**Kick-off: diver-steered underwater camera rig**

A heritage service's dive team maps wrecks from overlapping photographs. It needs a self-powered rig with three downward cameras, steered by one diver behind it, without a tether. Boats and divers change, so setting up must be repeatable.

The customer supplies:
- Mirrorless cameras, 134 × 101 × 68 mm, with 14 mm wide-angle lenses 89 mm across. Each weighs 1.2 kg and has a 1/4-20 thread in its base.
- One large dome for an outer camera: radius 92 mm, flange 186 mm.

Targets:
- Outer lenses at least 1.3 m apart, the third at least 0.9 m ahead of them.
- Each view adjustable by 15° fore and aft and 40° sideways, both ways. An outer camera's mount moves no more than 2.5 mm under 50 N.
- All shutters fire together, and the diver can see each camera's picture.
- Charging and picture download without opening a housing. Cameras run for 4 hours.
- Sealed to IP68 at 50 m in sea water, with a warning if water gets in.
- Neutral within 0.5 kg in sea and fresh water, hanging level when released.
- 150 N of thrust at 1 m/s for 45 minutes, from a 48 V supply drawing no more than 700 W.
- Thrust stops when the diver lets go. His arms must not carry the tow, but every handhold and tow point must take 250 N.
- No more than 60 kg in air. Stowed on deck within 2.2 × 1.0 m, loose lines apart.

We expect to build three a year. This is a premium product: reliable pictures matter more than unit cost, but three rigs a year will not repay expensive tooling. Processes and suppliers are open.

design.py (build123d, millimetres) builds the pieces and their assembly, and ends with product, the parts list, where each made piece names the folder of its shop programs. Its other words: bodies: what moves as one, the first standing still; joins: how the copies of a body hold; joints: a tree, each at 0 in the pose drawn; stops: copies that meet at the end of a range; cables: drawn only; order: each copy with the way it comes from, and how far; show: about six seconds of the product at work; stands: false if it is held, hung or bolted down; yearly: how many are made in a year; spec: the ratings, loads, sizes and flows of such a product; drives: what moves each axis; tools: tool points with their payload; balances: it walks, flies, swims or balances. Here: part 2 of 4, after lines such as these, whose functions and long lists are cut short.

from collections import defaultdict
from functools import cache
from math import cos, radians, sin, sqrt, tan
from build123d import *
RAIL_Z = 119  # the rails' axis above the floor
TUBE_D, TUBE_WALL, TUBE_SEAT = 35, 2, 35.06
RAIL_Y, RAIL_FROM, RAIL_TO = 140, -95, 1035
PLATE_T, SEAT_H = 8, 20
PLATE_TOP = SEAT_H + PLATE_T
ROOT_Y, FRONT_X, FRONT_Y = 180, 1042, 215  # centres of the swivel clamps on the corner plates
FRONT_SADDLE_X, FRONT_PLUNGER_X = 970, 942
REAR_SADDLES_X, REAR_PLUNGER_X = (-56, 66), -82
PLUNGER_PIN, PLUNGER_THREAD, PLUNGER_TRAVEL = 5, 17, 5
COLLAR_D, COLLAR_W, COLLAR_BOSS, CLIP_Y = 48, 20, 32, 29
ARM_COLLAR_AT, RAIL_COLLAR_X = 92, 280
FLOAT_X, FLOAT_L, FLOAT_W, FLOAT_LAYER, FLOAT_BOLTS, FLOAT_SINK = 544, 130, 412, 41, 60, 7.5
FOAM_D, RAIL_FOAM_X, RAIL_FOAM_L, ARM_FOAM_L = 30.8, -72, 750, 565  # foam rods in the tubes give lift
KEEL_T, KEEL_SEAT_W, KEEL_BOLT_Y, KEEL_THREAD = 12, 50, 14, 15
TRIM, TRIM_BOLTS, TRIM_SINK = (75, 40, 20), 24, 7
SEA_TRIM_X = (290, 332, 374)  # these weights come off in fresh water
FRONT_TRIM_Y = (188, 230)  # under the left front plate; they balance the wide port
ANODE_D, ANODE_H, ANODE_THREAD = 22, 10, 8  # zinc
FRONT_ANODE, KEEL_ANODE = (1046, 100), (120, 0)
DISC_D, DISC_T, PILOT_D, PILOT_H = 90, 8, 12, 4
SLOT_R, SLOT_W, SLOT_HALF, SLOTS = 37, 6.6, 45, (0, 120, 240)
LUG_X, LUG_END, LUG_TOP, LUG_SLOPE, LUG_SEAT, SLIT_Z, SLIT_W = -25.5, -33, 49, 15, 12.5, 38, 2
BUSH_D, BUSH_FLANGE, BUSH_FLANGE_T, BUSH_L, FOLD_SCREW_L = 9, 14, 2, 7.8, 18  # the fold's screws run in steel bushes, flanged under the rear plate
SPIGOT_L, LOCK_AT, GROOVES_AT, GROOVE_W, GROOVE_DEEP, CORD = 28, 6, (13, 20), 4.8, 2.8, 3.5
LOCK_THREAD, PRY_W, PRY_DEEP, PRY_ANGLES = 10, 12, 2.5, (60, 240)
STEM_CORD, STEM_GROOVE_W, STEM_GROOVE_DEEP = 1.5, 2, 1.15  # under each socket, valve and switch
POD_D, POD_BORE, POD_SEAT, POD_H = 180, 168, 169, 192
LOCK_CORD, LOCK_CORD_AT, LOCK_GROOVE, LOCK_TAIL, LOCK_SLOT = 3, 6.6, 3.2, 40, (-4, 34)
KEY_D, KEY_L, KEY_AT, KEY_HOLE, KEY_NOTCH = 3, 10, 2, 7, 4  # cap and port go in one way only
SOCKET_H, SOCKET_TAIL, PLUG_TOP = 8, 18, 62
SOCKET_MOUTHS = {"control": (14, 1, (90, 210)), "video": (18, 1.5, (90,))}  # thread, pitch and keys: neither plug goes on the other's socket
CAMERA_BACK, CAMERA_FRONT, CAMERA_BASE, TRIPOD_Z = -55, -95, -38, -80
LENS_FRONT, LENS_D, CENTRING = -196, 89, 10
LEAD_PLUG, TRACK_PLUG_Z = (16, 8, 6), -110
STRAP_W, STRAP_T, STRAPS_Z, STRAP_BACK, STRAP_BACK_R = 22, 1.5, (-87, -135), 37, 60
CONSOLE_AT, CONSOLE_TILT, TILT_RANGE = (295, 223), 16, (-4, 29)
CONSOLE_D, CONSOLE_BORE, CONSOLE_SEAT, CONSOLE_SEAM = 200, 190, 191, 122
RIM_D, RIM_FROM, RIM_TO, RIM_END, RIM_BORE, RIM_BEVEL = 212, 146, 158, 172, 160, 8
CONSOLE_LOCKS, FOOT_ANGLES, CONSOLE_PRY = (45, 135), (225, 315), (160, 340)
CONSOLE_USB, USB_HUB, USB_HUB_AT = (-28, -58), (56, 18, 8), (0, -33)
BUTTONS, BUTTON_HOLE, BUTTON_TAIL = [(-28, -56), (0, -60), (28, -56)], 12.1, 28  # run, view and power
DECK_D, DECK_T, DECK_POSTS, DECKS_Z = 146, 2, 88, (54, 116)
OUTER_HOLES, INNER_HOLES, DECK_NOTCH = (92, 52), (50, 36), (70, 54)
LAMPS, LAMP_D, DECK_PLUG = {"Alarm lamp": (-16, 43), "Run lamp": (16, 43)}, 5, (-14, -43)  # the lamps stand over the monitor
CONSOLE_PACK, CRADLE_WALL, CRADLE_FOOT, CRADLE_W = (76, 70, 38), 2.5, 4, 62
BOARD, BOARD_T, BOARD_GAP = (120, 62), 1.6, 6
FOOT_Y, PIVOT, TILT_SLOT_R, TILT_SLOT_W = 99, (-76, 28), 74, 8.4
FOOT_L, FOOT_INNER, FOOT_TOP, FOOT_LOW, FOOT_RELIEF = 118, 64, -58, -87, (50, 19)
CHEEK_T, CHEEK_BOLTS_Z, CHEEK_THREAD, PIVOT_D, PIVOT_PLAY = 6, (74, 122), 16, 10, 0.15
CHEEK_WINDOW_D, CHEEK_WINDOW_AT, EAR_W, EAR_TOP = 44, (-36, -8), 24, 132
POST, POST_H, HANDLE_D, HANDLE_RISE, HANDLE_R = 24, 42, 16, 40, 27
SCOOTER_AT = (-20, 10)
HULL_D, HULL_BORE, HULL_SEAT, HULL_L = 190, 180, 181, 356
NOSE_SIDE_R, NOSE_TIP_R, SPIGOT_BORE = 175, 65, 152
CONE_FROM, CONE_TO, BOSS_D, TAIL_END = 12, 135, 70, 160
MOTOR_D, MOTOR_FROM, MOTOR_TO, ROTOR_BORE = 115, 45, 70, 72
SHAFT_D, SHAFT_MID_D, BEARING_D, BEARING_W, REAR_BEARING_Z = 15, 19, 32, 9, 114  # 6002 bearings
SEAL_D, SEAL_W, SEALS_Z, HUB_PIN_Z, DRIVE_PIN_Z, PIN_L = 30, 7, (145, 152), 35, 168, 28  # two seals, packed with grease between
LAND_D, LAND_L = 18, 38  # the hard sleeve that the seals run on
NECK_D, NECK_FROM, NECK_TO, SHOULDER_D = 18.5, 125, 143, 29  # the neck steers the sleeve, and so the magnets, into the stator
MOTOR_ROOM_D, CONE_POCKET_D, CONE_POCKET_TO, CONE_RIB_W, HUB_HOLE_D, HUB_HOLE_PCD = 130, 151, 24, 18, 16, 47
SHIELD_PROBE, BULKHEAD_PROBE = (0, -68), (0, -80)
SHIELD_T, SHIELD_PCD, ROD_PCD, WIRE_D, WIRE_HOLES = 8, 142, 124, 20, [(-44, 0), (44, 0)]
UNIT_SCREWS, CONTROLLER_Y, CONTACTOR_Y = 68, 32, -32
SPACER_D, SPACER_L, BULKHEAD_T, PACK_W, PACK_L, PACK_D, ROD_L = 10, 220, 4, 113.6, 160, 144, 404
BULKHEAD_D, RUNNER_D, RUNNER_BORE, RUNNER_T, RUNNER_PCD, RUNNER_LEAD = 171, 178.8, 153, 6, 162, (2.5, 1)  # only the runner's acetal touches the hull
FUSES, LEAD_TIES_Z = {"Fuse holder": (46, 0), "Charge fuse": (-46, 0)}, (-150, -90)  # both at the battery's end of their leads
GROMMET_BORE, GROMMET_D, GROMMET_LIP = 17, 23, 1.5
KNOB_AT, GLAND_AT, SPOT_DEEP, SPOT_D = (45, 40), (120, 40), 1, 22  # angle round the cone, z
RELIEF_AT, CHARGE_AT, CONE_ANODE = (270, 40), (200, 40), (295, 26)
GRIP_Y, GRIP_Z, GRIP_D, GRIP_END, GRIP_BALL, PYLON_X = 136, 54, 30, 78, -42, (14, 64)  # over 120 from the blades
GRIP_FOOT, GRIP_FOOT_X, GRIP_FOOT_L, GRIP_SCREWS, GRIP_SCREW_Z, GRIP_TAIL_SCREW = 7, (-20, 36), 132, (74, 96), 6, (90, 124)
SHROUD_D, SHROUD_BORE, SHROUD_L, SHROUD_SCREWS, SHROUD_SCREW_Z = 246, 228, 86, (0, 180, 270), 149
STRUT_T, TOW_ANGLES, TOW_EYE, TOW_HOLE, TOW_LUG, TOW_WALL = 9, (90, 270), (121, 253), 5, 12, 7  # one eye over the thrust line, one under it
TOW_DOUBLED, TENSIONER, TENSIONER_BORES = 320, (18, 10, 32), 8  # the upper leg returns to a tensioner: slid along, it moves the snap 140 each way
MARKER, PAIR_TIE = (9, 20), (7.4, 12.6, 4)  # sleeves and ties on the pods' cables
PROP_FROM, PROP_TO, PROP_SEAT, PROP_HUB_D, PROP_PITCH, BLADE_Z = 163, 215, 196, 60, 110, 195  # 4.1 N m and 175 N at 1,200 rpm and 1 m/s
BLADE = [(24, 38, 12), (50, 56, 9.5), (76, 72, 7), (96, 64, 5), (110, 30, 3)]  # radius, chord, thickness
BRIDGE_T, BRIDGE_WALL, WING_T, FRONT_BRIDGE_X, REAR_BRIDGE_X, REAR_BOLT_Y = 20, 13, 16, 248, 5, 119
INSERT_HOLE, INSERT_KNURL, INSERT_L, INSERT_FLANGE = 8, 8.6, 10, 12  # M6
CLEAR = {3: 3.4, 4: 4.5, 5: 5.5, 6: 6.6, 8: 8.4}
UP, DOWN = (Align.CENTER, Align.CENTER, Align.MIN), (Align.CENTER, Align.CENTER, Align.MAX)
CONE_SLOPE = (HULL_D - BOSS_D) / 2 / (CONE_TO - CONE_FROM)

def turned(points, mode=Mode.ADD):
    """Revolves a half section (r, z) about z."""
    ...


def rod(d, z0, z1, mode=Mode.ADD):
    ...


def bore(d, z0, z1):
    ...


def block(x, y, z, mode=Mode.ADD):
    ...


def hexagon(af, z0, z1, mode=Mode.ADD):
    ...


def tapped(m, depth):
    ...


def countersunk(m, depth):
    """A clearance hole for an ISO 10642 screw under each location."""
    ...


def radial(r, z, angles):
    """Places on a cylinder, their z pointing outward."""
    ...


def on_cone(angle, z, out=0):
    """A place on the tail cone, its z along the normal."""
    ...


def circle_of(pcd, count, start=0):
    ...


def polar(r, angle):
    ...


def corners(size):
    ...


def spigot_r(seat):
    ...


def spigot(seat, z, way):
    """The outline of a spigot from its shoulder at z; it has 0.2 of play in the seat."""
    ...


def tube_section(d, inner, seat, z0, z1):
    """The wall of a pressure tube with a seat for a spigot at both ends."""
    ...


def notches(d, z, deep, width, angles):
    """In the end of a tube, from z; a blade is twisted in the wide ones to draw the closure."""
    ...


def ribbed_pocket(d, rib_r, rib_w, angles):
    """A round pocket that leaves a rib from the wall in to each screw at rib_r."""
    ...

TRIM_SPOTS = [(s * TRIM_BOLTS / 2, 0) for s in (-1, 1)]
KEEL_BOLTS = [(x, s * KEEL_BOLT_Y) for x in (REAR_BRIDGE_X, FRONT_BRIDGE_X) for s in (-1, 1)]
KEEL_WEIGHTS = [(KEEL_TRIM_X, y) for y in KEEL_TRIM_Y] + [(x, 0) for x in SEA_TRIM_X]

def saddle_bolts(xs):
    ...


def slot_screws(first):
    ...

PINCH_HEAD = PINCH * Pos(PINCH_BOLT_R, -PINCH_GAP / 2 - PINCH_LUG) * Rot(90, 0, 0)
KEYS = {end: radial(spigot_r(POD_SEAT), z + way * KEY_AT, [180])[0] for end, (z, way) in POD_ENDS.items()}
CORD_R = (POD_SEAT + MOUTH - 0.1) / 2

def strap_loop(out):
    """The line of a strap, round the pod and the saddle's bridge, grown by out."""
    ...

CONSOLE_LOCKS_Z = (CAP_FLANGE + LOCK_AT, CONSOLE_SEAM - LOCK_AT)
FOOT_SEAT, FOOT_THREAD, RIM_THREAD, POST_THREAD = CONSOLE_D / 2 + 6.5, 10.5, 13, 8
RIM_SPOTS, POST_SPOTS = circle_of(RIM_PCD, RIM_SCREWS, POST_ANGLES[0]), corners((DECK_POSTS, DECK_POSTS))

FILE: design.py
@cache
def make_deck():
    with BuildPart() as deck:
        with BuildSketch():
            Circle(DECK_D / 2)
            with Locations(*[(0, s * (DECK_NOTCH[1] - 6 + 20)) for s in (-1, 1)]):
                RectangleRounded(DECK_NOTCH[0], 40, 5, mode=Mode.SUBTRACT)
            with Locations(*POST_SPOTS):
                Circle(CLEAR[4] / 2, mode=Mode.SUBTRACT)
            with Locations(*corners(OUTER_HOLES), *corners(INNER_HOLES)):
                Circle(CLEAR[3] / 2, mode=Mode.SUBTRACT)
            with Locations(*LAMPS.values()):
                Circle(LAMP_D / 2 + 0.1, mode=Mode.SUBTRACT)
        extrude(amount=DECK_T)
    return deck.part


@cache
def make_battery_cradle():
    """Straddles the console's battery and shuts it in; the board's four screws hold its feet to the deck."""
    x, y, z = CONSOLE_PACK[0] / 2 + 0.3, CONSOLE_PACK[1] / 2 + 0.3, CONSOLE_PACK[2] + 0.2
    with BuildPart() as cradle:
        with BuildSketch():
            RectangleRounded(OUTER_HOLES[0] + 10, CRADLE_W, 4)
            with Locations(*corners(OUTER_HOLES)):
                Circle(CLEAR[3] / 2, mode=Mode.SUBTRACT)
        extrude(amount=CRADLE_FOOT)
        block((-x - CRADLE_WALL, x + CRADLE_WALL), (-CRADLE_W / 2, CRADLE_W / 2), (0, z + CRADLE_WALL))
        block((-20, 20), (-y - CRADLE_WALL, y + CRADLE_WALL), (z - 6, z + CRADLE_WALL))  # a lip over each end
        block((-x, x), (-y, y), (0, z), Mode.SUBTRACT)
        with BuildSketch():
            RectangleRounded(56, 42, 8)  # lets the heat out
        extrude(amount=z + CRADLE_WALL, mode=Mode.SUBTRACT)
    return cradle.part


@cache
def make_timer_board():
    with BuildPart() as board:
        with BuildSketch():
            Rectangle(*BOARD)
            with Locations(*corners(OUTER_HOLES)):
                Circle(3.2 / 2, mode=Mode.SUBTRACT)
        extrude(amount=BOARD_T)
    return board.part


FOOT_MID = sum(CONSOLE_LOCKS_Z) / 2
FOOT_THREADS_Z = (PIVOT[1], PIVOT[1] + TILT_SLOT_R)  # alike about its middle, so that it serves on both sides
FOOT_SEATS = [p for z in CONSOLE_LOCKS_Z for p in radial(FOOT_SEAT, z, FOOT_ANGLES[1:])]


@cache
def make_console_foot():
    with BuildPart() as foot:
        block((FOOT_INNER, FOOT_Y), (FOOT_LOW, FOOT_TOP), (FOOT_MID - FOOT_L / 2, FOOT_MID + FOOT_L / 2))
        with BuildSketch(Plane.YZ):
            with Locations((FOOT_LOW, FOOT_MID)):
                RectangleRounded(2 * FOOT_RELIEF[1], FOOT_RELIEF[0], 8)
        extrude(amount=FOOT_Y, mode=Mode.SUBTRACT)
        bore(CONSOLE_D, 0, RIM_END)
        with Locations(*FOOT_SEATS):
            bore(CLEAR[5], 0, -10)
            bore(10.6, 0, 30)
        with Locations(*[Pos(FOOT_Y, PIVOT[0], z) * Rot(0, 90, 0) for z in FOOT_THREADS_Z]):
            tapped(8, CHEEK_THREAD)
    return foot.part


CONSOLE = Location(Plane((CONSOLE_AT[0], 0, RAIL_Z + CONSOLE_AT[1]), x_dir=(0, -1, 0), z_dir=(-cos(radians(CONSOLE_TILT)), 0, sin(radians(CONSOLE_TILT)))))
TILT_AXIS = (CONSOLE * Pos(0, *PIVOT)).position
CHEEK_BOLTS = [(FRONT_BRIDGE_X - TILT_AXIS.X, RAIL_Z + z - TILT_AXIS.Z) for z in CHEEK_BOLTS_Z]


@cache
def make_console_cheek():
    """About the tilt axis; x forward, y up."""
    low, high = (180 - CONSOLE_TILT - a for a in TILT_RANGE)
    bx, by = CHEEK_BOLTS[0]
    with BuildPart() as cheek:
        with BuildSketch() as shape:
            Polygon((bx + 12, by - 10), (bx + 12, 10), polar(TILT_SLOT_R + 2, high - 15), polar(TILT_SLOT_R + 19, high + 6), polar(TILT_SLOT_R + 15, low + 13), (bx - 12, by - 10), align=None)
            fillet(shape.vertices(), 6)
            Circle(PIVOT_D / 2, mode=Mode.SUBTRACT)
            SlotArc(Edge.make_circle(TILT_SLOT_R, start_angle=high, end_angle=low), TILT_SLOT_W, mode=Mode.SUBTRACT)
            with Locations(*CHEEK_BOLTS):
                Circle(CLEAR[8] / 2, mode=Mode.SUBTRACT)
            with Locations(CHEEK_WINDOW_AT):
                Circle(CHEEK_WINDOW_D / 2, mode=Mode.SUBTRACT)
        extrude(amount=CHEEK_T / 2, both=True)
    return cheek.part


POST_SEAT, HANDLE_AT = 6, 30
HANDLE_SPAN = 2 * RIM_SPOTS[0][0]


@cache
def make_handle_post():
    with BuildPart() as post:
        with BuildSketch():
            RectangleRounded(POST, POST, 4)
        extrude(amount=POST_H)
        bore(CLEAR[5], 0, POST_H)
        bore(10, POST_SEAT, POST_H)
        with Locations(Pos(0, 0, HANDLE_AT) * Rot(90, 0, 0)):
            bore(CLEAR[6], -POST, POST)
    return post.part


@cache
def make_handle():
    half = HANDLE_SPAN / 2
    with BuildPart() as handle:
        with BuildLine(Plane.XZ):
            FilletPolyline((-half, 0), (-half, HANDLE_RISE), (half, HANDLE_RISE), (half, 0), radius=HANDLE_R)
        with BuildSketch(Plane((-half, 0, 0))):
            Circle(HANDLE_D / 2)
        sweep()
        with Locations(*[Pos(s * half, 0, 0) * Rot(180, 0, 0) for s in (-1, 1)]):
            tapped(6, 13)
    return handle.part


# ---------------------------------------------------------------- Scooter
HULL_LOCKS_Z, HULL_LOCKS = (LOCK_AT - HULL_L, -LOCK_AT), (40, 150, 295)  # uneven, so that the tail goes in one way only


@cache
def make_hull():
    with BuildPart() as hull:
        turned(tube_section(HULL_D, HULL_BORE, HULL_SEAT, -HULL_L, 0))
        with Locations(*[p for z in HULL_LOCKS_Z for p in radial(HULL_D / 2, z, HULL_LOCKS)]):
            countersunk(4, 6)
        notches(HULL_D, -HULL_L, PRY_DEEP, PRY_W, PRY_ANGLES)
        notches(HULL_D, 0, -PRY_DEEP, PRY_W, PRY_ANGLES)
    return hull.part


NOSE_OFFSET = NOSE_SIDE_R - HULL_D / 2
NOSE_CENTRE = sqrt((NOSE_SIDE_R - NOSE_TIP_R) ** 2 - NOSE_OFFSET**2)
NOSE_BLEND = (NOSE_OFFSET * NOSE_TIP_R / (NOSE_SIDE_R - NOSE_TIP_R), -HULL_L - NOSE_CENTRE * NOSE_SIDE_R / (NOSE_SIDE_R - NOSE_TIP_R))
NOSE_TIP = -HULL_L - NOSE_CENTRE - NOSE_TIP_R
NOSE_INSIDE = [*spigot(HULL_SEAT, -HULL_L, 1), (SPIGOT_BORE / 2, SPIGOT_L - HULL_L), *[(r, -HULL_L - h) for r, h in ((SPIGOT_BORE / 2, 52), (62, 86), (40, 114), (20, 124), (0, 124))]]


@cache
def make_nose():
    with BuildPart() as nose:
        with BuildSketch(Plane.XZ):
            with BuildLine():
                Polyline((HULL_D / 2, -HULL_L), *NOSE_INSIDE, (0, NOSE_TIP))
                RadiusArc((0, NOSE_TIP), NOSE_BLEND, -NOSE_TIP_R)
                RadiusArc(NOSE_BLEND, (HULL_D / 2, -HULL_L), -NOSE_SIDE_R)
            make_face()
        revolve(axis=Axis.Z)
        with Locations(*radial(spigot_r(HULL_SEAT), HULL_LOCKS_Z[0], HULL_LOCKS)):
            tapped(4, LOCK_THREAD)
    return nose.part


STATOR_SEAT, SHIELD_ANGLES = MOTOR_D / 2 + 0.03, (25, 115, 205, 295)
SHIELD_SPOTS = [polar(SHIELD_PCD / 2, a) for a in SHIELD_ANGLES]
SHIELD_THREAD, CONE_THREAD, CONE_PORT_DEEP = 10, 11, 27
CONE_SECTION = [
    (HULL_D / 2, 0), *spigot(HULL_SEAT, 0, -1), (SPIGOT_BORE / 2 + 1, -SPIGOT_L), (SPIGOT_BORE / 2, 1 - SPIGOT_L), (SPIGOT_BORE / 2, 0),
    (MOTOR_ROOM_D / 2, 0), (MOTOR_ROOM_D / 2, MOTOR_FROM - 9), (STATOR_SEAT, MOTOR_FROM - 1.5), (STATOR_SEAT, MOTOR_TO), (MOTOR_D / 2 - 1.8, MOTOR_TO), (MOTOR_D / 2 - 1.8, 79), (39, REAR_BEARING_Z - 2),
    (BEARING_D / 2 + 1, REAR_BEARING_Z - 2), (BEARING_D / 2, REAR_BEARING_Z - 1), (BEARING_D / 2, REAR_BEARING_Z + BEARING_W + 0.2), (SHOULDER_D / 2, REAR_BEARING_Z + BEARING_W + 0.2),
    (SHOULDER_D / 2, NECK_FROM), (NECK_D / 2, NECK_FROM), (NECK_D / 2, NECK_TO), (13.5, NECK_TO), (13.5, SEALS_Z[0]), (SEAL_D / 2, SEALS_Z[0]), (SEAL_D / 2, TAIL_END - 1), (SEAL_D / 2 + 0.5, TAIL_END),
    (BOSS_D / 2 - 1, TAIL_END), (BOSS_D / 2, TAIL_END - 1), (BOSS_D / 2, CONE_TO), (HULL_D / 2, CONE_FROM),
]  # fmt: skip
CONE_PORTS = {"Speed knob": KNOB_AT, "Penetrator": GLAND_AT, "Vacuum valve": RELIEF_AT, "Charge socket": CHARGE_AT}
GRIP_SPOTS = [*radial(HULL_D / 2, GRIP_SCREW_Z, GRIP_SCREWS), on_cone(*GRIP_TAIL_SCREW)]


@cache
def make_tail_cone():
    with BuildPart() as cone:
        turned(CONE_SECTION)
        extrude(ribbed_pocket(CONE_POCKET_D, SHIELD_PCD / 2, CONE_RIB_W, SHIELD_ANGLES), CONE_POCKET_TO, mode=Mode.SUBTRACT)
        with Locations(*radial(spigot_r(HULL_SEAT), HULL_LOCKS_Z[1], HULL_LOCKS)):
            tapped(4, LOCK_THREAD)
        with Locations(*[Pos(x, y, 0) * Rot(180, 0, 0) for x, y in SHIELD_SPOTS]):
            tapped(5, SHIELD_THREAD)
        with Locations(*radial(BOSS_D / 2, SHROUD_SCREW_Z, SHROUD_SCREWS), *GRIP_SPOTS):
            tapped(5, CONE_THREAD)
        with Locations(*[on_cone(*at) for at in CONE_PORTS.values()]):
            bore(SPOT_D, 2, -SPOT_DEEP)
            bore(12, 0, -CONE_PORT_DEEP)  # M12 x 1.5
        with Locations(on_cone(*CONE_ANODE, -SPOT_DEEP)):
            bore(ANODE_D + 1, 3, 0)
            tapped(5, ANODE_THREAD)
    return cone.part


SHIELD_SECTION = [(13.5, -SHIELD_T), (SPIGOT_BORE / 2 - 0.03, -SHIELD_T), (SPIGOT_BORE / 2 - 0.03, -0.6), (SPIGOT_BORE / 2 - 0.63, 0), (22, 0), (22, BEARING_W + 1), (BEARING_D / 2 + 0.6, BEARING_W + 1), (BEARING_D / 2, BEARING_W + 0.4), (BEARING_D / 2, 0), (13.5, 0)]
UNIT_SPOTS = [(s * UNIT_SCREWS / 2, y) for y in (CONTROLLER_Y, CONTACTOR_Y) for s in (-1, 1)]
ROD_SPOTS, LEAD_SPACERS = circle_of(ROD_PCD, 4, 45), (3, 2)  # the key and charge leads are tied to the lower two


@cache
def make_end_shield():
    with BuildPart() as shield:
        turned(SHIELD_SECTION)
        for spots, d in ((SHIELD_SPOTS, CLEAR[5]), (ROD_SPOTS, 5), (UNIT_SPOTS, 4), (WIRE_HOLES, WIRE_D)):
            with Locations(*spots):
                bore(d, 0, -SHIELD_T)
        chamfer([e for e in shield.edges().filter_by(GeomType.CIRCLE) if abs(e.radius - WIRE_D / 2) < 0.01], 1)  # no sharp edge at the leads
    return shield.part


JOURNAL, SHAFT_END = SHAFT_D / 2 + 0.003, 213
SHAFT_SECTION = [
    (0, 1.5), (1.44, -1), (JOURNAL - 0.5, -1), (JOURNAL, -0.5), (JOURNAL, BEARING_W), (SHAFT_MID_D / 2 - 0.51, BEARING_W), (SHAFT_MID_D / 2 - 0.01, BEARING_W + 0.5), (SHAFT_MID_D / 2 - 0.01, REAR_BEARING_Z), (JOURNAL, REAR_BEARING_Z),
    (JOURNAL, REAR_BEARING_Z + BEARING_W + 1), (SHAFT_D / 2 - 0.02, REAR_BEARING_Z + BEARING_W + 2), (SHAFT_D / 2 - 0.02, PROP_SEAT - 2), (SHAFT_D / 2 - 0.6, PROP_SEAT), (4, PROP_SEAT), (4, PROP_SEAT + 3), (5, PROP_SEAT + 3), (5, SHAFT_END - 1), (4, SHAFT_END), (1.44, SHAFT_END), (0, SHAFT_END - 2.5),
]  # fmt: skip


def pin_hole(z):
    with Locations(Pos(0, 0, z) * Rot(0, 90, 0)):
        bore(5, -20, 20)


@cache
def make_propeller_shaft():
    with BuildPart() as shaft:
        turned(SHAFT_SECTION)
        pin_hole(HUB_PIN_Z)
        pin_hole(DRIVE_PIN_Z)
    return shaft.part


HUB_HOLES = circle_of(HUB_HOLE_PCD, 6, 30)
HUB_SECTION = [(SHAFT_MID_D / 2, 28.5), (SHAFT_MID_D / 2 + 0.5, 28), (15, 28), (15, MOTOR_FROM), (ROTOR_BORE / 2 - 0.52, MOTOR_FROM), (ROTOR_BORE / 2 - 0.02, MOTOR_FROM + 0.5), (ROTOR_BORE / 2 - 0.02, MOTOR_TO), (ROTOR_BORE / 2 + 2, MOTOR_TO), (ROTOR_BORE / 2 + 2, MOTOR_TO + 3), (SHAFT_MID_D / 2, MOTOR_TO + 3)]


@cache
def make_rotor_hub():
    with BuildPart() as hub:
        turned(HUB_SECTION)
        pin_hole(HUB_PIN_Z)
        with Locations(*HUB_HOLES):
            bore(HUB_HOLE_D, MOTOR_FROM, MOTOR_TO + 3)
    return hub.part


def pack_plate(d, screws=()):
    with BuildPart() as plate:
        with BuildSketch():
            Circle(d / 2)
            Circle(30, mode=Mode.SUBTRACT)
            with Locations(*ROD_SPOTS):
                Circle(CLEAR[5] / 2, mode=Mode.SUBTRACT)
            for spot in screws:
                with Locations(spot):
                    Circle(CLEAR[3] / 2, mode=Mode.SUBTRACT)
        extrude(amount=BULKHEAD_T)
    return plate.part


RUNNER_SPOTS, RUNNER_SEAT = circle_of(RUNNER_PCD, 4, 45), BULKHEAD_D / 2 + 0.2
RUNNER_SECTION = [
    (RUNNER_BORE / 2, 0), (RUNNER_SEAT, 0), (RUNNER_SEAT, BULKHEAD_T), (RUNNER_D / 2 - RUNNER_LEAD[1], BULKHEAD_T), (RUNNER_D / 2, BULKHEAD_T - RUNNER_LEAD[0]),
    (RUNNER_D / 2, RUNNER_LEAD[0] - RUNNER_T), (RUNNER_D / 2 - RUNNER_LEAD[1], -RUNNER_T), (RUNNER_BORE / 2, -RUNNER_T),
]  # fmt: skip


@cache
def make_bulkhead():
    """Behind the battery; its edge lies inside the runner."""
    return pack_plate(BULKHEAD_D, RUNNER_SPOTS)


@cache
def make_runner():
    """The bulkhead's acetal rim. It carries the battery along the hull's bore and over the O-rings' seat, with a lead-in at each end."""
    with BuildPart() as runner:
        turned(RUNNER_SECTION)
        with Locations(*RUNNER_SPOTS):
            bore(3, 0, -RUNNER_T)
    return runner.part


@cache
def make_battery_plate():
    """Clamps the battery from ahead, inside the nose. It is smaller than the battery's plastic case, so it can't reach the hull's seat."""
    return pack_plate(PACK_D - 6)


@cache
def make_propeller():
    """Three right-handed blades of even pitch, their flat faces aft; the drive pin lies in the slot of the hub's front face."""
    with BuildPart() as blade:
        for r, chord, thick in BLADE:
            with BuildSketch(Plane((r, 0, BLADE_Z), x_dir=(0, 6.283 * r, PROP_PITCH), z_dir=(1, 0, 0))):
                with BuildLine():
                    ThreePointArc((-chord / 2, 0.5), (0, 2 - thick), (chord / 2, 0.5))
                    Polyline((chord / 2, 0.5), (chord / 2, 2), (-chord / 2, 2), (-chord / 2, 0.5))
                make_face()
        loft()
    with BuildPart() as propeller:
        turned([(0, PROP_FROM), (PROP_HUB_D / 2, PROP_FROM), (PROP_HUB_D / 2, PROP_TO - 6), (PROP_HUB_D / 2 - 8, PROP_TO + 4), (0, PROP_TO + 4)])
        with PolarLocations(0, 3):
            add(blade.part)
        bore(SHAFT_D + 0.3, PROP_FROM, PROP_SEAT)
        bore(27, PROP_SEAT - 0.4, PROP_TO + 4)  # the washer seats on the shaft's shoulder, and leaves the hub free
        block((-PIN_L / 2 - 1, PIN_L / 2 + 1), (-2.7, 2.7), (PROP_FROM, DRIVE_PIN_Z + 2.5), Mode.SUBTRACT)
    return propeller.part


SHROUD_HUB_R, SHROUD_SEAT = 46, 42


@cache
def make_shroud():
    inner, outer, end = SHROUD_BORE / 2, SHROUD_D / 2, TAIL_END + SHROUD_L
    with BuildPart() as shroud:
        with BuildSketch(Plane.XZ):  # a foil section with a round leading edge
            with BuildLine():
                nose = ThreePointArc((outer, TAIL_END + 4.5), ((inner + outer) / 2, TAIL_END), (inner, TAIL_END + 4.5))
                wall = Polyline(nose @ 1, (inner, end), (inner + 2.5, end))
                TangentArc(nose @ 0, wall @ 1, tangent=(0, 1))
            make_face()
        revolve(axis=Axis.Z)
        rod(2 * SHROUD_HUB_R, CONE_TO + 1, TAIL_END)
        for angle in (30, 150, 225, 315):
            with BuildSketch(Plane.XZ.rotated((0, 0, angle))):
                Polygon((40, CONE_TO + 2), (inner + 3, TAIL_END + 2), (inner + 3, TAIL_END + 20), (40, TAIL_END - 1), align=None)
            extrude(amount=STRUT_T / 2, both=True)
        for angle in TOW_ANGLES:  # eyes for the tow cord, behind the trailing edge so that it doesn't chafe there
            with BuildSketch(Plane.XZ.rotated((0, 0, angle))) as lug:
                r, z = TOW_EYE
                Polygon((inner + 0.5, z - 70), (r + TOW_WALL, z - 40), (r + TOW_WALL, z + TOW_WALL + 2), (inner + 0.5, z + TOW_WALL + 2), align=None)
                fillet(lug.vertices().sort_by(Axis.Y)[1:], 6)
                with Locations(TOW_EYE):
                    Circle(TOW_HOLE / 2, mode=Mode.SUBTRACT)
            extrude(amount=TOW_LUG / 2, both=True)
        bore(BOSS_D + 0.4, CONE_TO, TAIL_END)
        with Locations(*radial(SHROUD_SEAT, SHROUD_SCREW_Z, SHROUD_SCREWS)):
            bore(CLEAR[5], 0, -10)
            bore(10, 0, 6)
    return shroud.part


GRIP_WIRE, GRIP_LEAD_X = Pos(0, GRIP_Y, GRIP_Z) * Rot(0, 90, 0), GRIP_END - 32


@cache
def make_grip():
    """A bar across the top of the tail cone, on a pylon at its right end, where the thumb switch sits."""
    cone = lambda out: [(0, 0), (HULL_D / 2 + out, 0), (HULL_D / 2 + out, CONE_FROM + out / 4), (HULL_D / 2 - (GRIP_FOOT_L - CONE_FROM - out / 4) * CONE_SLOPE + out, GRIP_FOOT_L), (0, GRIP_FOOT_L)]
    with BuildPart() as grip:
        turned(cone(GRIP_FOOT + 1))
        block(GRIP_FOOT_X, (22, GRIP_Y), (0, GRIP_FOOT_L), Mode.INTERSECT)
        for x, y, size in ((PYLON_X[0], 55, (26, 48)), (PYLON_X[1], GRIP_Y, (22, 26))):
            with BuildSketch(Plane((x, y, GRIP_Z), x_dir=(1, 0, 0), z_dir=(0, 1, 0))):
                RectangleRounded(*size, 9)
        loft()
        with Locations(GRIP_WIRE):
            rod(GRIP_D, GRIP_END, GRIP_BALL)
            with Locations((0, 0, GRIP_BALL)):
                Sphere(GRIP_D / 2 + 2)
            bore(16.3, GRIP_END, GRIP_END - 20)
            bore(10, GRIP_END, GRIP_LEAD_X - 4)
        with Locations((GRIP_LEAD_X, GRIP_Y, GRIP_Z)):
            bore(14, 0, -GRIP_D)  # the switch's lead leaves forward
        turned(cone(0), Mode.SUBTRACT)
        with Locations(*[spot * Pos(0, 0, GRIP_FOOT) for spot in GRIP_SPOTS]):
            bore(CLEAR[5], 0, -12)
            bore(10, 0, 4)
    return grip.part


# ---------------------------------------------------------------- Bought parts
HEADS = {"ISO4762": {3: (5.5, 3, 2.5), 4: (7, 4, 3), 5: (8.5, 5, 4), 6: (10, 6, 5)}, "ISO7380": {3: (5.7, 1.65, 2), 6: (10.5, 3.3, 4), 8: (14, 4.4, 5)}, "ISO10642": {3: (6.72, 1.86, 2), 4: (8.96, 2.48, 2.5), 6: (13.44, 3.72, 4), 8: (17.92, 4.96, 5)}}


@cache
def make_screw(kind, m, length):
    d, h, key = HEADS[kind][m]
    head = {"ISO4762": [(m / 2, 0), (d / 2, 0), (d / 2, h - 0.3), (d / 2 - 0.3, h), (0, h)], "ISO7380": [(m / 2, 0), (d / 2, 0), (d / 2, 0.15 * h), (0.38 * d, 0.7 * h), (0.23 * d, h), (0, h)], "ISO10642": [(m / 2, -h), (d / 2, 0), (0, 0)]}[kind]
    with BuildPart() as screw:
        turned([(0, -length), (0.38 * m, -length), (m / 2, 0.12 * m - length), *head])
        hexagon(key, head[-1][1] - 0.55 * h, head[-1][1], Mode.SUBTRACT)
    return screw.part


@cache
def make_hex_screw(length):
    """M6. An open spanner reaches it from the side, under the tube."""
    with BuildPart() as screw:
        turned([(0, -length), (2.3, -length), (3, 0.7 - length), (3, 0), (0, 0)])
        hexagon(10, 0, 4)
    return screw.part


@cache
def make_ring(inner, outer, z0, z1):
    """Washers, spacers, inserts and bearing rings."""
    with BuildPart() as ring:
        rod(outer, z0, z1)
        bore(inner, z0, z1)
    return ring.part


@cache
def make_flanged_insert():
    with BuildPart() as insert:
        rod(INSERT_HOLE + 0.1, 0, -INSERT_L)  # the root of its knurl, whose teeth melt into the nylon
        rod(INSERT_FLANGE, 0, -1)
        bore(6, 0, -INSERT_L)
    return insert.part

@cache
def make_fold_bush():
    """Pressed in from below: the screw draws its flange against the plate."""
    r = BUSH_D / 2 + 0.03  # over its knurl
    with BuildPart() as bush:
        turned([(3, BUSH_FLANGE_T), (BUSH_FLANGE / 2, BUSH_FLANGE_T), (BUSH_FLANGE / 2, 0), (r, 0), (r, 0.5 - BUSH_L), (r - 0.3, -BUSH_L), (3, -BUSH_L)])
    return bush.part


@cache
def make_grommet():
    r, lip = WIRE_D / 2, GROMMET_D / 2
    with BuildPart() as grommet:
        half = [(GROMMET_BORE / 2, SHIELD_T / 2), (GROMMET_BORE / 2 + 1, SHIELD_T / 2 + GROMMET_LIP), (lip - 1, SHIELD_T / 2 + GROMMET_LIP), (lip, SHIELD_T / 2), (r, SHIELD_T / 2)]
        turned([*half, *[(x, -z) for x, z in half[::-1]]])
    return grommet.part


@cache
def make_spring_pin(d, length):
    with BuildPart() as pin:
        rod(d, -length / 2, length / 2)
        chamfer(pin.edges().filter_by(GeomType.CIRCLE), 0.3)
        bore(0.6 * d, -length / 2, length / 2)
    return pin.part


@cache
def make_lock_cord():
    """Lies round the groove; its tail stands out of the slot, and pulls it out without a tool."""
    with BuildPart() as cord:
        with BuildSketch(Plane.XZ) as section:
            with Locations((CORD_R, 0)):
                Circle(LOCK_CORD / 2)
        revolve(axis=-Axis.Z, revolution_arc=335)
        extrude(section.sketch, LOCK_TAIL, dir=(0, 1, 0))
    return cord.part


@cache
def make_tow_snap():
    with BuildPart() as snap:
        with Locations(Rot(0, 90, 0)):
            rod(14, -4, 4)
            bore(4.6, -4, 4)
        rod(10, 5, 58)
        with Locations(Pos(0, 0, 66) * Rot(0, 90, 0)):
            Torus(10, 3)
        with Locations(Pos(0, 0, 36) * Rot(-90, 0, 0)):
            rod(6, 0, 11)  # the bolt's thumb stud
    return snap.part


@cache
def make_tensioner():
    """The cord is knotted behind one bore and runs through the other, where teeth grip it under load."""
    with BuildPart() as cleat:
        with BuildSketch():
            SlotOverall(*TENSIONER[:2])
        extrude(amount=TENSIONER[2] / 2, both=True)
        with GridLocations(TENSIONER_BORES, 0, 2, 1):
            Hole(4.6 / 2)
    return cleat.part


@cache
def make_lamp():
    with BuildPart() as lamp:
        rod(LAMP_D, 0, 8.6)
        fillet(lamp.edges().group_by(Axis.Z)[-1], 2.4)
        rod(5.8, 0, 1)
        block((-1.5, 1.5), (-0.25, 0.25), (-4, 0))
    return lamp.part


@cache
def make_pin(d, z0, z1):
    with BuildPart() as pin:
        rod(d, z0, z1)
        chamfer(pin.edges().filter_by(GeomType.CIRCLE), 0.1 * d)
    return pin.part


@cache
def make_nut(m, af, h, collar=0):
    with BuildPart() as nut:
        hexagon(af, 0, h)
        if collar:
            rod(0.9 * af, h, h + collar)
        bore(m, 0, h + collar)
    return nut.part


@cache
def make_standoff(m, af, length, stud):
    with BuildPart() as standoff:
        hexagon(af, 0, length)
        if stud:
            rod(m, 0, -stud)
        bore(m, length, length - 10 if stud else 0)
    return standoff.part


@cache
def make_o_ring(inner, cord):
    with BuildPart() as ring:
        Torus((inner + cord) / 2, cord / 2)
    return ring.part


@cache
def make_lever(m, stud):
    k = m / 6
    with BuildPart() as lever:
        for x, z, w, h in [(0, 14, 8.6, 7), (14, 17, 7.6, 6), (29, 24, 9, 6), (45, 27, 9.6, 5.6)]:
            with BuildSketch(Plane.YZ.offset(k * x)):
                with Locations((0, k * z)):
                    Ellipse(k * w / 2, k * h / 2)
        loft()
        turned([(0, -stud), (m / 2 - 0.6, -stud), (m / 2, 0.6 - stud), *[(k * r, k * z) for r, z in ((3, 0), (5, 0), (5, 6.5), (7, 6.5), (6.2, 19), (5, 20), (0, 20))]])
    return lever.part


@cache
def make_plunger_body():
    with BuildPart() as body:
        rod(10, 0, -PLUNGER_THREAD)
        hexagon(13, 0, 6)
        bore(PLUNGER_PIN + 0.06, 6, -PLUNGER_THREAD)
    return body.part


@cache
def make_plunger_pin():
    tip, r = -PLUNGER_THREAD - PLUNGER_TRAVEL, PLUNGER_PIN / 2
    with BuildPart() as pin:
        turned([(0, tip), (r - 0.4, tip), (r, tip + 0.4), (r, 6.3), (6.5, 6.3), (6.5, 14), (10.5, 18), (10.5, 22), (7, 25.5), (0, 26.3)])
    return pin.part


@cache
def make_strap():
    with BuildPart() as strap:
        with BuildSketch():
            add(strap_loop(STRAP_T))
            add(strap_loop(0), mode=Mode.SUBTRACT)
        extrude(amount=STRAP_W / 2, both=True)
        with Locations(Rot(0, 0, 235) * Pos(POD_D / 2 + 6.5, 0, 0) * Rot(90, 0, 0)):
            rod(11, -12, 12)  # the tightening screw in its housing
            rod(8, 12, 18)
    return strap.part


@cache
def make_cable_tie(tube, leads):
    """Round a tube of that diameter, and a bundle of leads on its +x side."""
    with BuildPart() as tie:
        for out, mode in ((1.2, Mode.ADD), (0, Mode.SUBTRACT)):
            big, small, far = tube / 2 + out, leads / 2 + out, tube / 2 + leads / 3
            c = (big - small) / far
            s = sqrt(1 - c * c)
            with BuildSketch():
                with BuildLine():
                    a = ThreePointArc((big * c, big * s), (-big, 0), (big * c, -big * s))
                    b = ThreePointArc((far + small * c, -small * s), (far + small, 0), (far + small * c, small * s))
                    Line(a @ 1, b @ 0)
                    Line(b @ 1, a @ 0)
                make_face()
            extrude(amount=2.4, both=True, mode=mode)
        block((-3, 3), (-tube / 2 - 5, -tube / 2 - 0.3), (-3.5, 3.5))
    return tie.part


@cache
def make_pair_tie():
    """Round a pod's two cables, where they run free."""
    thick, wide, band = PAIR_TIE
    with BuildPart() as tie:
        with BuildSketch():
            SlotOverall(wide, thick)
            with Locations((0, thick / 2 + 1)):
                Rectangle(5, 4)
            SlotOverall(wide - 2.4, thick - 2.4, mode=Mode.SUBTRACT)
        extrude(amount=band / 2, both=True)
    return tie.part


@cache
def make_socket(kind):
    mouth, _, keys = SOCKET_MOUTHS[kind]
    with BuildPart() as socket:
        hexagon(22, 0, SOCKET_H)
        bore(16 + 2 * STEM_GROOVE_W, 0, STEM_GROOVE_DEEP)
        rod(16, -SOCKET_TAIL, SOCKET_H)
        rod(mouth, SOCKET_H, SOCKET_H + 12)
        bore(mouth - 4, SOCKET_H + 2, SOCKET_H + 12)
        with Locations(*[Rot(0, 0, a) for a in keys]):
            block((mouth / 2 - 3, mouth / 2 - 1.5), (-0.75, 0.75), (SOCKET_H + 2, SOCKET_H + 11))
    return socket.part


@cache
def make_plug(kind):
    low, r = SOCKET_H + 0.5, SOCKET_MOUTHS[kind][0] / 2
    with BuildPart() as plug:
        turned([(r, low), (r + 2, low), (r + 3, low + 1), (r + 3, 34), (r, 37), (r, 50), (4.5, PLUG_TOP), (0, PLUG_TOP), (0, SOCKET_H + 12), (r, SOCKET_H + 12)])
    return plug.part


def wall_unit(tail, outside, m=12):
    """A sealed unit with a threaded stem of pitch 1.5."""
    r = m / 2
    with BuildPart() as unit:
        turned([(0, -tail), (r, -tail), (r, STEM_GROOVE_DEEP), (r + STEM_GROOVE_W, STEM_GROOVE_DEEP), (r + STEM_GROOVE_W, 0), *outside])
    return unit.part


@cache
def make_vacuum_valve():
    return wall_unit(17, [(9.5, 0), (9.5, 6), (8.5, 6), (8.5, 8), (9.5, 8), (9.5, 18.5), (8, 20), (0, 20)])


@cache
def make_charge_socket():
    """The scooter's: three pins in a shell of 20, under its cap."""
    return wall_unit(26, [(9, 0), (9, 5), (10, 5), (10, 7), (12, 7), (12, 16), (11, 17), (0, 17)])


@cache
def make_console_charge_socket():
    """Two pins in a shell of 10, under its cap: the scooter's charger doesn't go in."""
    return wall_unit(26, [(9, 0), (9, 5), (5, 5), (5, 7), (7, 7), (7, 16), (6, 17), (0, 17)])


@cache
def make_download_socket():
    """USB Type-C, under its cap."""
    return wall_unit(SOCKET_TAIL, [(11, 0), (11, 8), (8, 8), (8, 11), (10, 11), (10, 21), (9, 22), (0, 22)], 16)


@cache
def make_button():
    return wall_unit(BUTTON_TAIL, [(9, 0), (9, 6), (6, 7), (6, 12), (0, 13)])


@cache
def make_speed_knob():
    return wall_unit(26, [(10, 0), (10, 6), (15, 7), (15, 20), (13, 22), (0, 22)])


@cache
def make_penetrator():
    return wall_unit(26, [(9, 0), (9, 8), (6, 9), (5, 16), (0, 16)])


@cache
def make_thumb_switch():
    with BuildPart() as switch:
        turned([(0, -18), (8, -18), (8, 0), (11, 0), (11, 3), (7, 3), (7, 9), (0, 10)])
    return switch.part


@cache
def make_leak_probe():
    with BuildPart() as probe:
        Box(20, 8, 4, align=UP)
    return probe.part


@cache
def make_lead_plug():
    with BuildPart() as plug:
        Box(*LEAD_PLUG, align=UP)
    return plug.part


@cache
def make_camera():
    """Nikon Z7, looking down; its top points to +x. Z mount; 1/4-20 UNC socket in its base."""
    with BuildPart() as camera:
        with BuildSketch(Plane.XY.offset(CAMERA_BACK)):
            with Locations((CAMERA_BASE + 34, -9)):
                RectangleRounded(68, 134, 13)
            Polygon((28, -28), (62, -16), (62, 16), (28, 28), align=None)
        extrude(amount=CAMERA_FRONT - CAMERA_BACK)
        with BuildSketch(Plane.XY.offset(CAMERA_FRONT)):
            with Locations((CAMERA_BASE + 33, -62)):
                RectangleRounded(64, 27, 13)  # hand grip
        extrude(amount=-20)
        block((34, 58), (-16, 16), (CAMERA_BACK, CAMERA_BACK + 8))  # eyepiece
        block((-26, 24), (-30, 46), (CAMERA_BACK, CAMERA_BACK + 2))  # screen
        rod(66, CAMERA_FRONT, CAMERA_FRONT - 6)
        bore(55, CAMERA_FRONT, CAMERA_FRONT - 6)
        with Locations(*radial(-CAMERA_BASE, TRIPOD_Z, [180])):
            bore(6.35, 0, -7)
    return camera.part


@cache
def make_lens():
    mount, r = CAMERA_FRONT - 6, LENS_D / 2
    with BuildPart() as lens:
        turned([(0, mount + 4), (27.5, mount + 4), (27.5, mount), (35, mount), (38, mount - 12), (38, mount - 24), (40, mount - 26), (40, mount - 62), (37, mount - 64), (37, LENS_FRONT + 14), (r, LENS_FRONT + 9), (r, LENS_FRONT), (r - 4, LENS_FRONT), (30, LENS_FRONT + 5), (0, LENS_FRONT + 1)])
    return lens.part


@cache
def make_tripod_screw():
    with BuildPart() as screw:
        turned([(0, -10), (3.175, -10), (3.175, 0), (5.5, 0), (5.5, 3), (0, 3)])
        hexagon(4, 1, 3, Mode.SUBTRACT)
    return screw.part


@cache
def make_pivot_screw():
    """DIN 923; it seats on its shoulder, and leaves the cheek free to turn."""
    shoulder, r = -CHEEK_T - PIVOT_PLAY, PIVOT_D / 2 - 0.04
    with BuildPart() as screw:
        turned([(0, shoulder - 11), (3.2, shoulder - 11), (4, shoulder - 10.2), (4, shoulder), (r, shoulder), (r, 0), (8, 0), (8, 3.3), (7.5, 3.8), (0, 3.8)])
        block((-1, 1), (-9, 9), (1.9, 3.8), Mode.SUBTRACT)
    return screw.part


def cased(size, holes, feet=0):
    """A cased unit standing on z = 0, with M3 threads in its underside."""
    with BuildPart() as unit:
        with BuildSketch(Plane.XY.offset(feet)):
            RectangleRounded(size[0], size[1], 4)
        extrude(amount=size[2])
        with Locations(*corners(holes)):
            if feet:
                rod(7, 0, feet)
            bore(3, 0, 8)
    return unit.part


MONITOR, VIDEO_SWITCH = (122, 76, 12), (72, 50, 14)


@cache
def make_monitor():
    return cased(MONITOR, OUTER_HOLES, 5)


@cache
def make_console_battery():
    with BuildPart() as pack:
        with BuildSketch():
            RectangleRounded(*CONSOLE_PACK[:2], 4)
        extrude(amount=CONSOLE_PACK[2])
    return pack.part


@cache
def make_video_switch():
    return cased(VIDEO_SWITCH, INNER_HOLES)


@cache
def make_usb_hub():
    with BuildPart() as hub:
        with BuildSketch():
            RectangleRounded(*USB_HUB[:2], 3)
        extrude(amount=USB_HUB[2])
    return hub.part


def flanged(width, height):
    with BuildPart() as unit:
        block((-UNIT_SCREWS / 2 - 4, UNIT_SCREWS / 2 + 4), (-6, 6), (0, 3))
        block((-width / 2, width / 2), (-17, 17), (0, height))
        with Locations(*[(s * UNIT_SCREWS / 2, 0) for s in (-1, 1)]):
            bore(CLEAR[4], 0, 3)
    return unit.part


@cache
def make_motor_controller():
    return flanged(56, 20)


@cache
def make_contactor():
    return flanged(44, 30)


@cache
def make_fuse_holder():
    with BuildPart() as holder:
        Box(12, 30, 20, align=UP)
    return holder.part


@cache
def make_scooter_battery():
    with BuildPart() as pack:
        with BuildSketch():
            Rectangle(PACK_W, PACK_W, rotation=45)
            Circle(PACK_D / 2, mode=Mode.INTERSECT)
        extrude(amount=-PACK_L)
        block((-12, 12), (-6, 6), (0, 10))  # keyed power socket
    return pack.part


@cache
def make_motor_windings():
    """The end windings, and the Hall sensors' board ahead of them."""
    with BuildPart() as windings:
        rod(MOTOR_D - 5.6, MOTOR_FROM - 6.5, MOTOR_TO + 6.5)
        bore(89.6, MOTOR_FROM - 6.5, MOTOR_TO + 6.5)
        chamfer(windings.edges().filter_by(GeomType.CIRCLE), 2)
        bore(MOTOR_D, MOTOR_FROM, MOTOR_TO)
        block((44, 53), (-14, 14), (MOTOR_FROM - 9, MOTOR_FROM - 6))
    return windings.part


@cache
def make_seal_sleeve():
    with BuildPart() as sleeve:
        turned([(SHAFT_D / 2, 0), (LAND_D / 2, 0), (LAND_D / 2, LAND_L - 2), (LAND_D / 2 - 0.9, LAND_L), (SHAFT_D / 2, LAND_L)])
    return sleeve.part


@cache
def make_shaft_seal():
    r = LAND_D / 2
    with BuildPart() as seal:
        turned([(r + 1.5, 0), (SEAL_D / 2, 0), (SEAL_D / 2, SEAL_W), (SEAL_D / 2 - 2, SEAL_W), (SEAL_D / 2 - 2, 2), (r + 2.6, 2), (r + 2.6, 6.5), (r + 1.2, 6.5), (r - 0.2, 5), (r + 1.4, 2), (r - 0.1, 0.6)])
    return seal.part


# ---------------------------------------------------------------- Where each copy goes, in the order of assembly
PLACES, BODIES, PLACE_OF = defaultdict(list), {"frame": []}, {}
JOINS, JOINTS, STOPS, CABLES, TOOLS = [], [], [], [], []
X, Y, Z, BACK = (1, 0, 0), (0, 1, 0), (0, 0, 1), (0, 0, -1)
FLIP = Rot(180, 0, 0)
RIG = Pos(0, 0, RAIL_Z)
ALONG_RAIL = Rot(90, 90, 0)  # z forward, y up
SCOOTER = Location(Plane((SCOOTER_AT[0], 0, RAIL_Z + SCOOTER_AT[1]), x_dir=(0, -1, 0), z_dir=(-1, 0, 0)))


def point(frame, p=(0, 0, 0)):
    return [round(v, 3) for v in (frame * Pos(*p)).position]


def heading(frame, way):
    return [round(v, 6) for v in ((frame * Pos(*way)).position - frame.position).normalized()]


def copy(piece, place, body="frame"):
    PLACES[piece].append(place)
    name = f"{piece}-{len(PLACES[piece])}"
    PLACE_OF[name] = place
    BODIES.setdefault(body, []).append(name)
    return name


def step(steps, names, frame, way=Z, travel=40):
    steps.append({"put": names, "from": heading(frame, way), "travel": travel})


def put(steps, piece, place, body="frame", way=Z, travel=40):
    """Adds a copy, and the step that brings it in along its own direction way."""
    name = copy(piece, place, body)
    step(steps, [name], place, way, travel)
    return name


def put_all(steps, piece, places, body="frame", way=Z, travel=40):
    """Adds copies that come in side by side."""
    names = [copy(piece, place, body) for place in places]
    step(steps, names, places[0], way, travel)
    return names


def put_group(steps, name, group, frame, way=Z, travel=100):
    steps.append({"group": name, "steps": group})
    step(steps, ["@" + name], frame, way, travel)


def put_soft(steps, piece, place, body, how):
    name = copy(piece, place, body)
    steps.append({"put": [name], "in_place": how})
    return name


def put_inserts(steps, piece, places, holder, body="frame"):
    for place in places:
        JOINS.append([put(steps, piece, place, body), holder, "press"])  # into nylon they are pressed hot, and it flows into the knurl


def put_rings(steps, piece, frame, z, way, body="frame"):
    for g in GROOVES_AT:
        put_soft(steps, piece, frame * Pos(0, 0, z + way * (g + GROOVE_W / 2)), body, "opened")


def put_locks(steps, frame, d, z, angles, body="frame"):
    for place in radial(d / 2, z, angles):
        put(steps, "Lock screw", frame * place, body)


def put_collar(steps, place, tube, body="frame", way=Z, travel=200, boss=False):
    group = []
    collar = put(group, "Tube collar", place, body)
    put_inserts(group, "Insert M4", [place * Pos(-11, -26.5) * Rot(0, -90, 0)], collar, body)
    if boss:
        put_inserts(group, "Insert M6", [place * Pos(0, COLLAR_BOSS) * Rot(-90, 0, 0)], collar, body)
    put(group, "Cap screw M4x20", place * Pos(11, -26.5) * Rot(0, 90, 0), body)
    put_group(steps, collar.lower(), group, place, way, travel)
    JOINS.append([collar, tube, "clamp"])


def put_slot_screws(steps, disc, spots, body="frame", screw="Hex screw M6x16"):
    seats = [disc * Pos(x, y, DISC_T) for x, y in spots]
    put_all(steps, "Washer M6", seats, body)
    return put_all(steps, screw, [seat * Pos(0, 0, 1.6) for seat in seats], body)


def put_fittings(steps, piece, places, body="frame"):
    """Units that screw through a wall, each onto its O-ring."""
    m = 16 if piece in ("Bulkhead socket", "Video socket", "Download socket") else 12
    for place in places:
        put(steps, f"O-ring M{m}", place * Pos(0, 0, STEM_GROOVE_DEEP / 2), body)
        put(steps, piece, place, body)


def put_anode(steps, place, body="frame"):
    put(steps, "Anode", place, body, travel=20)
    put(steps, "Cap screw M5x16", place * Pos(0, 0, ANODE_H), body, travel=20)


def put_lever(steps, clamp, body, turn):
    put(steps, "Washer M6", clamp * Pos(LUG_X, 0, LUG_TOP), body)
    put(steps, "Clamp lever", clamp * Pos(LUG_X, 0, LUG_TOP + 1.6) * Rot(0, 0, turn), body)


def hinge(name, on, moves, frame, axis, span, holds):
    JOINTS.append({"name": name, "type": "hinge", "on": on, "moves": moves, "at": point(frame), "axis": heading(frame, axis), **({"range": list(span)} if span else {}), **({"holds_by": holds} if holds else {})})


def stops(joint, span, between):
    STOPS.extend({"joint": joint, "at": end, "between": between} for end in span)


def cable(d, finish, *runs):
    """A run is (body, frame, (point, direction), ...)."""
    CABLES.append({"d": d, "finish": finish, "through": [[body, point(frame, p), heading(frame, way)] for body, frame, *spots in runs for p, way in spots]})


def scooter():
    steps, S = [], SCOOTER
    cone = put(steps, "Tail cone", S)
    stator = [copy("Motor stack", S), copy("Motor windings", S)]
    step(steps, stator, S, BACK, 120)
    JOINS.append([stator[0], cone, "glue"])
    for piece, at in CONE_PORTS.items():  # their leads are drawn through the end shield as that goes in
        put_fittings(steps, piece, [S * on_cone(*at, -SPOT_DEEP)])

    rotor = []
    shaft = put(rotor, "Propeller shaft", S, "propeller")
    hub = put(rotor, "Rotor hub", S, "propeller", BACK, 90)
    JOINS.append([put(rotor, "Cross pin", S * Pos(0, 0, HUB_PIN_Z) * Rot(0, 90, 0), "propeller"), shaft, "press"])
    JOINS.append([put(rotor, "Motor rotor", S, "propeller", BACK, 90), hub, "glue"])
    for z, way in ((REAR_BEARING_Z, Z), (0, BACK)):
        rings = [copy("Bearing inner ring", S * Pos(0, 0, z), "propeller"), copy("Bearing outer ring", S * Pos(0, 0, z))]
        step(rotor, rings, S, way, 120)
        JOINS.append([rings[0], shaft, "press"])
    JOINS.append([put(rotor, "Seal sleeve", S * Pos(0, 0, REAR_BEARING_Z + BEARING_W), "propeller", travel=100), shaft, "glue"])
    shield = put(rotor, "End shield", S, way=BACK)
    for x, y in WIRE_HOLES:
        JOINS.append([put(rotor, "Grommet", S * Pos(x, y, -SHIELD_T / 2), way=BACK, travel=20), shield, "snap"])
    JOINS.append([put(rotor, "Leak probe", S * Pos(*SHIELD_PROBE), travel=10), shield, "glue"])
    put_group(steps, "rotor", rotor, S, BACK, 260)  # the shield's pilot and the neck centre it before the magnets reach the stator
    inside = S * Pos(0, 0, -SHIELD_T)
    put_all(steps, "Cap screw M5x16", [inside * Pos(*p) * FLIP for p in SHIELD_SPOTS])
    put(steps, "Motor controller", inside * Pos(0, CONTROLLER_Y) * FLIP)
    put(steps, "Contactor", inside * Pos(0, CONTACTOR_Y) * FLIP)
    put_all(steps, "Cap screw M4x10", [inside * Pos(x, y, -3) * FLIP for x, y in UNIT_SPOTS])
    for z in SEALS_Z:  # last, from aft: their lips clear the thread and the pin's hole by 1.5
        JOINS.append([put(steps, "Shaft seal", S * Pos(0, 0, z), travel=80), cone, "press"])
    put_anode(steps, S * on_cone(*CONE_ANODE, -SPOT_DEEP))

    pack = -SHIELD_T - SPACER_L - BULKHEAD_T
    front = pack - PACK_L - BULKHEAD_T
    put_all(steps, "Tie rod", [S * Pos(x, y, -0.5) for x, y in ROD_SPOTS], way=BACK)
    spacers = put_all(steps, "Spacer", [inside * Pos(*p) for p in ROD_SPOTS], way=BACK, travel=ROD_L)
    group = []
    bulkhead = put(group, "Bulkhead", S * Pos(0, 0, pack))
    put(group, "Runner", S * Pos(0, 0, pack), way=BACK)
    put_all(group, "Button screw M3x10", [S * Pos(x, y, pack + BULKHEAD_T) for x, y in RUNNER_SPOTS])
    put_group(steps, "bulkhead", group, S, BACK, 200)
    for (piece, (x, y)), k in zip(FUSES.items(), LEAD_SPACERS):
        JOINS.append([put(steps, piece, S * Pos(x, y, pack + BULKHEAD_T), way=(x, y, 0)), bulkhead, "glue"])
        for z in LEAD_TIES_Z:
            JOINS.append([put_soft(steps, "Lead tie", S * Pos(*ROD_SPOTS[k], z) * Rot(0, 0, 90), "frame", "tied"), spacers[k], "tie"])
    JOINS.append([put(steps, "Leak probe", S * Pos(*BULKHEAD_PROBE, pack + BULKHEAD_T)), bulkhead, "glue"])
    put_all(steps, "Battery sleeve", [S * Pos(x, y, pack) for x, y in ROD_SPOTS], way=BACK, travel=200)
    put(steps, "Scooter battery", S * Pos(0, 0, pack), way=BACK, travel=200)  # shut in by the sleeves and the two plates
    put(steps, "Battery plate", S * Pos(0, 0, front), way=BACK)
    put_all(steps, "Lock nut M5", [S * Pos(x, y, front) * FLIP for x, y in ROD_SPOTS])
    put_rings(steps, "Hull O-ring", S, 0, -1)
    hull = put(steps, "Hull", S, way=BACK, travel=420)
    put_locks(steps, S, HULL_D, HULL_LOCKS_Z[1], HULL_LOCKS)
    nose = []
    put(nose, "Nose", S)
    put_rings(nose, "Hull O-ring", S, -HULL_L, 1)
    put_group(steps, "nose", nose, S, BACK, 100)
    put_locks(steps, S, HULL_D, HULL_LOCKS_Z[0], HULL_LOCKS)

    grip = put(steps, "Grip", S, way=Y)
    for spot in GRIP_SPOTS:
        put(steps, "Cap screw M5x16", S * spot * Pos(0, 0, GRIP_FOOT), travel=25)
    JOINS.append([put(steps, "Thumb switch", S * GRIP_WIRE * Pos(0, 0, GRIP_END)), grip, "glue"])
    put(steps, "Shroud", S, travel=90)
    for place in radial(SHROUD_SEAT, SHROUD_SCREW_Z, SHROUD_SCREWS):
        put(steps, "Cap screw M5x16", S * place, travel=25)
    JOINS.append([put(steps, "Cross pin", S * Pos(0, 0, DRIVE_PIN_Z) * Rot(0, 90, 0), "propeller", travel=30), shaft, "press"])
    put(steps, "Propeller", S, "propeller", travel=100)
    put(steps, "Washer M10", S * Pos(0, 0, PROP_SEAT), "propeller")
    put(steps, "Lock nut M10", S * Pos(0, 0, PROP_SEAT + 2), "propeller")
    hinge("propeller", "frame", "propeller", S, BACK, None, None)  # positive drives ahead

    for piece, x in (("Rear bridge", REAR_BRIDGE_X), ("Front bridge", FRONT_BRIDGE_X)):
        place = RIG * Pos(x, 0, 0) * ALONG_RAIL
        JOINS.append([put(steps, piece, place, travel=520), hull, "clamp"])
        put(steps, "Cap screw M6x30", place * PINCH_HEAD, travel=40)
    JOINS.append([put(steps, "Saddle float", RIG, travel=80), hull, "glue"])

    keel, top = [], Pos(0, 0, KEEL_T)
    put(keel, "Keel", Pos())
    put_all(keel, "Trim weight", [top * Pos(x, y) * Rot(0, 0, 90 * (x in SEA_TRIM_X)) for x, y in KEEL_WEIGHTS])
    put_all(keel, "Countersunk screw M8x25", [Pos(*p) * FLIP for p in KEEL_WEIGHTS])
    put_anode(keel, top * Pos(*KEEL_ANODE))
    put_group(steps, "keel", keel, RIG, BACK, 40)
    put_all(steps, "Countersunk screw M6x25", [Pos(*p) * FLIP for p in KEEL_BOLTS])
    return steps


def put_seat(steps, x, side, rail):
    JOINS.append([put(steps, "Rail seat", RIG * Pos(x, side * RAIL_Y) * ALONG_RAIL, way=Y), rail, "clamp"])


def put_saddle(steps, x, side, top, screw, rail):
    saddle = put(steps, "Rail saddle", RIG * Pos(x, side * RAIL_Y) * ALONG_RAIL, way=(0, -1, 0))
    bolts = [RIG * Pos(bx, side * by, top) for bx, by in saddle_bolts([x])]
    put_all(steps, "Washer M6", bolts)
    put_all(steps, screw, [b * Pos(0, 0, 1.6) for b in bolts])
    JOINS.append([saddle, rail, "clamp"])


def rail(side, word):
    """One side of the ladder frame."""
    steps = []
    tube = put(steps, "Rail", RIG * Pos(RAIL_FROM, side * RAIL_Y) * Rot(0, 90, 0))
    JOINS.append([put(steps, "Rail foam", RIG * Pos(RAIL_FOAM_X, side * RAIL_Y) * Rot(0, 90, 0), way=BACK, travel=RAIL_FOAM_L + 40), tube, "glue"])
    put_seat(steps, FRONT_BRIDGE_X, side, tube)
    for x in (RAIL_COLLAR_X, FLOAT_X - FLOAT_BOLTS / 2, FLOAT_X + FLOAT_BOLTS / 2):  # their cable clips face inboard
        put_collar(steps, RIG * Pos(x, side * RAIL_Y) * Rot(0, 0, 90 + side * 90) * ALONG_RAIL, tube, way=(0, 0, -side), travel=RAIL_TO - x + 20, boss=x != RAIL_COLLAR_X)
    plate = RIG * Pos(0, 0, PLATE_TOP - PLATE_T / 2) * Rot(90 - side * 90, 0, 0)
    for end, saddles, x in (("Front", [FRONT_SADDLE_X], FRONT_PLUNGER_X), ("Rear", REAR_SADDLES_X, REAR_PLUNGER_X)):
        for at in saddles:
            put_seat(steps, at, side, tube)
        if end == "Front":
            put(steps, "Front plate", plate, way=(0, 0, side))
        else:
            group = []
            rear = put(group, "Rear plate", plate)
            put_inserts(group, "Fold bush", [RIG * Pos(u, side * (ROOT_Y + v), SEAT_H) * FLIP for u, v in slot_screws(SLOT_HALF)], rear)
            put_group(steps, f"{word} rear plate", group, RIG, Z, 40)
        for at in saddles:
            put_saddle(steps, at, side, PLATE_TOP, "Button screw M6x40", tube)
        name, seat = f"{end.lower()} {word} plunger", RIG * Pos(x, side * RAIL_Y, TUBE_D / 2 + 0.5 + PLUNGER_THREAD)
        put(steps, "Plunger nut", RIG * Pos(x, side * RAIL_Y, PLATE_TOP))
        step(steps, [copy("Plunger body", seat), copy("Plunger pin", seat, name)], seat)
        JOINTS.append({"name": name, "type": "slide", "on": "frame", "moves": name, "at": point(seat), "axis": list(Z), "range": [0, PLUNGER_TRAVEL], "holds_by": "hand"})  # its own spring drives it back into the rail
    put_anode(steps, RIG * Pos(FRONT_ANODE[0], side * FRONT_ANODE[1], SEAT_H) * FLIP)
    if side > 0:
        weights = [RIG * Pos(FRONT_X, y, SEAT_H) * FLIP for y in FRONT_TRIM_Y]
        put_all(steps, "Trim weight", weights)
        put_all(steps, "Cap screw M6x20", [w * Pos(x, y, TRIM[2] - TRIM_SINK) for w in weights for x, y in TRIM_SPOTS])
    return steps


CONNECTORS = {"control": ("Bulkhead socket", "Cable plug"), "video": ("Video socket", "Video plug")}


def put_socket(steps, kind, place, body):
    socket, plug = CONNECTORS[kind]
    put_fittings(steps, socket, [place], body)
    put(steps, plug, place, body)


def put_key(steps, frame, end, holder, body):
    JOINS.append([put(steps, "Key pin", frame * KEYS[end] * Pos(0, 0, KEY_L / 2 - KEY_HOLE + 0.8), body, travel=20), holder, "press"])


POD_FRAMES, LENS_FRAMES, AIM_CLAMPS = {}, {}, {}
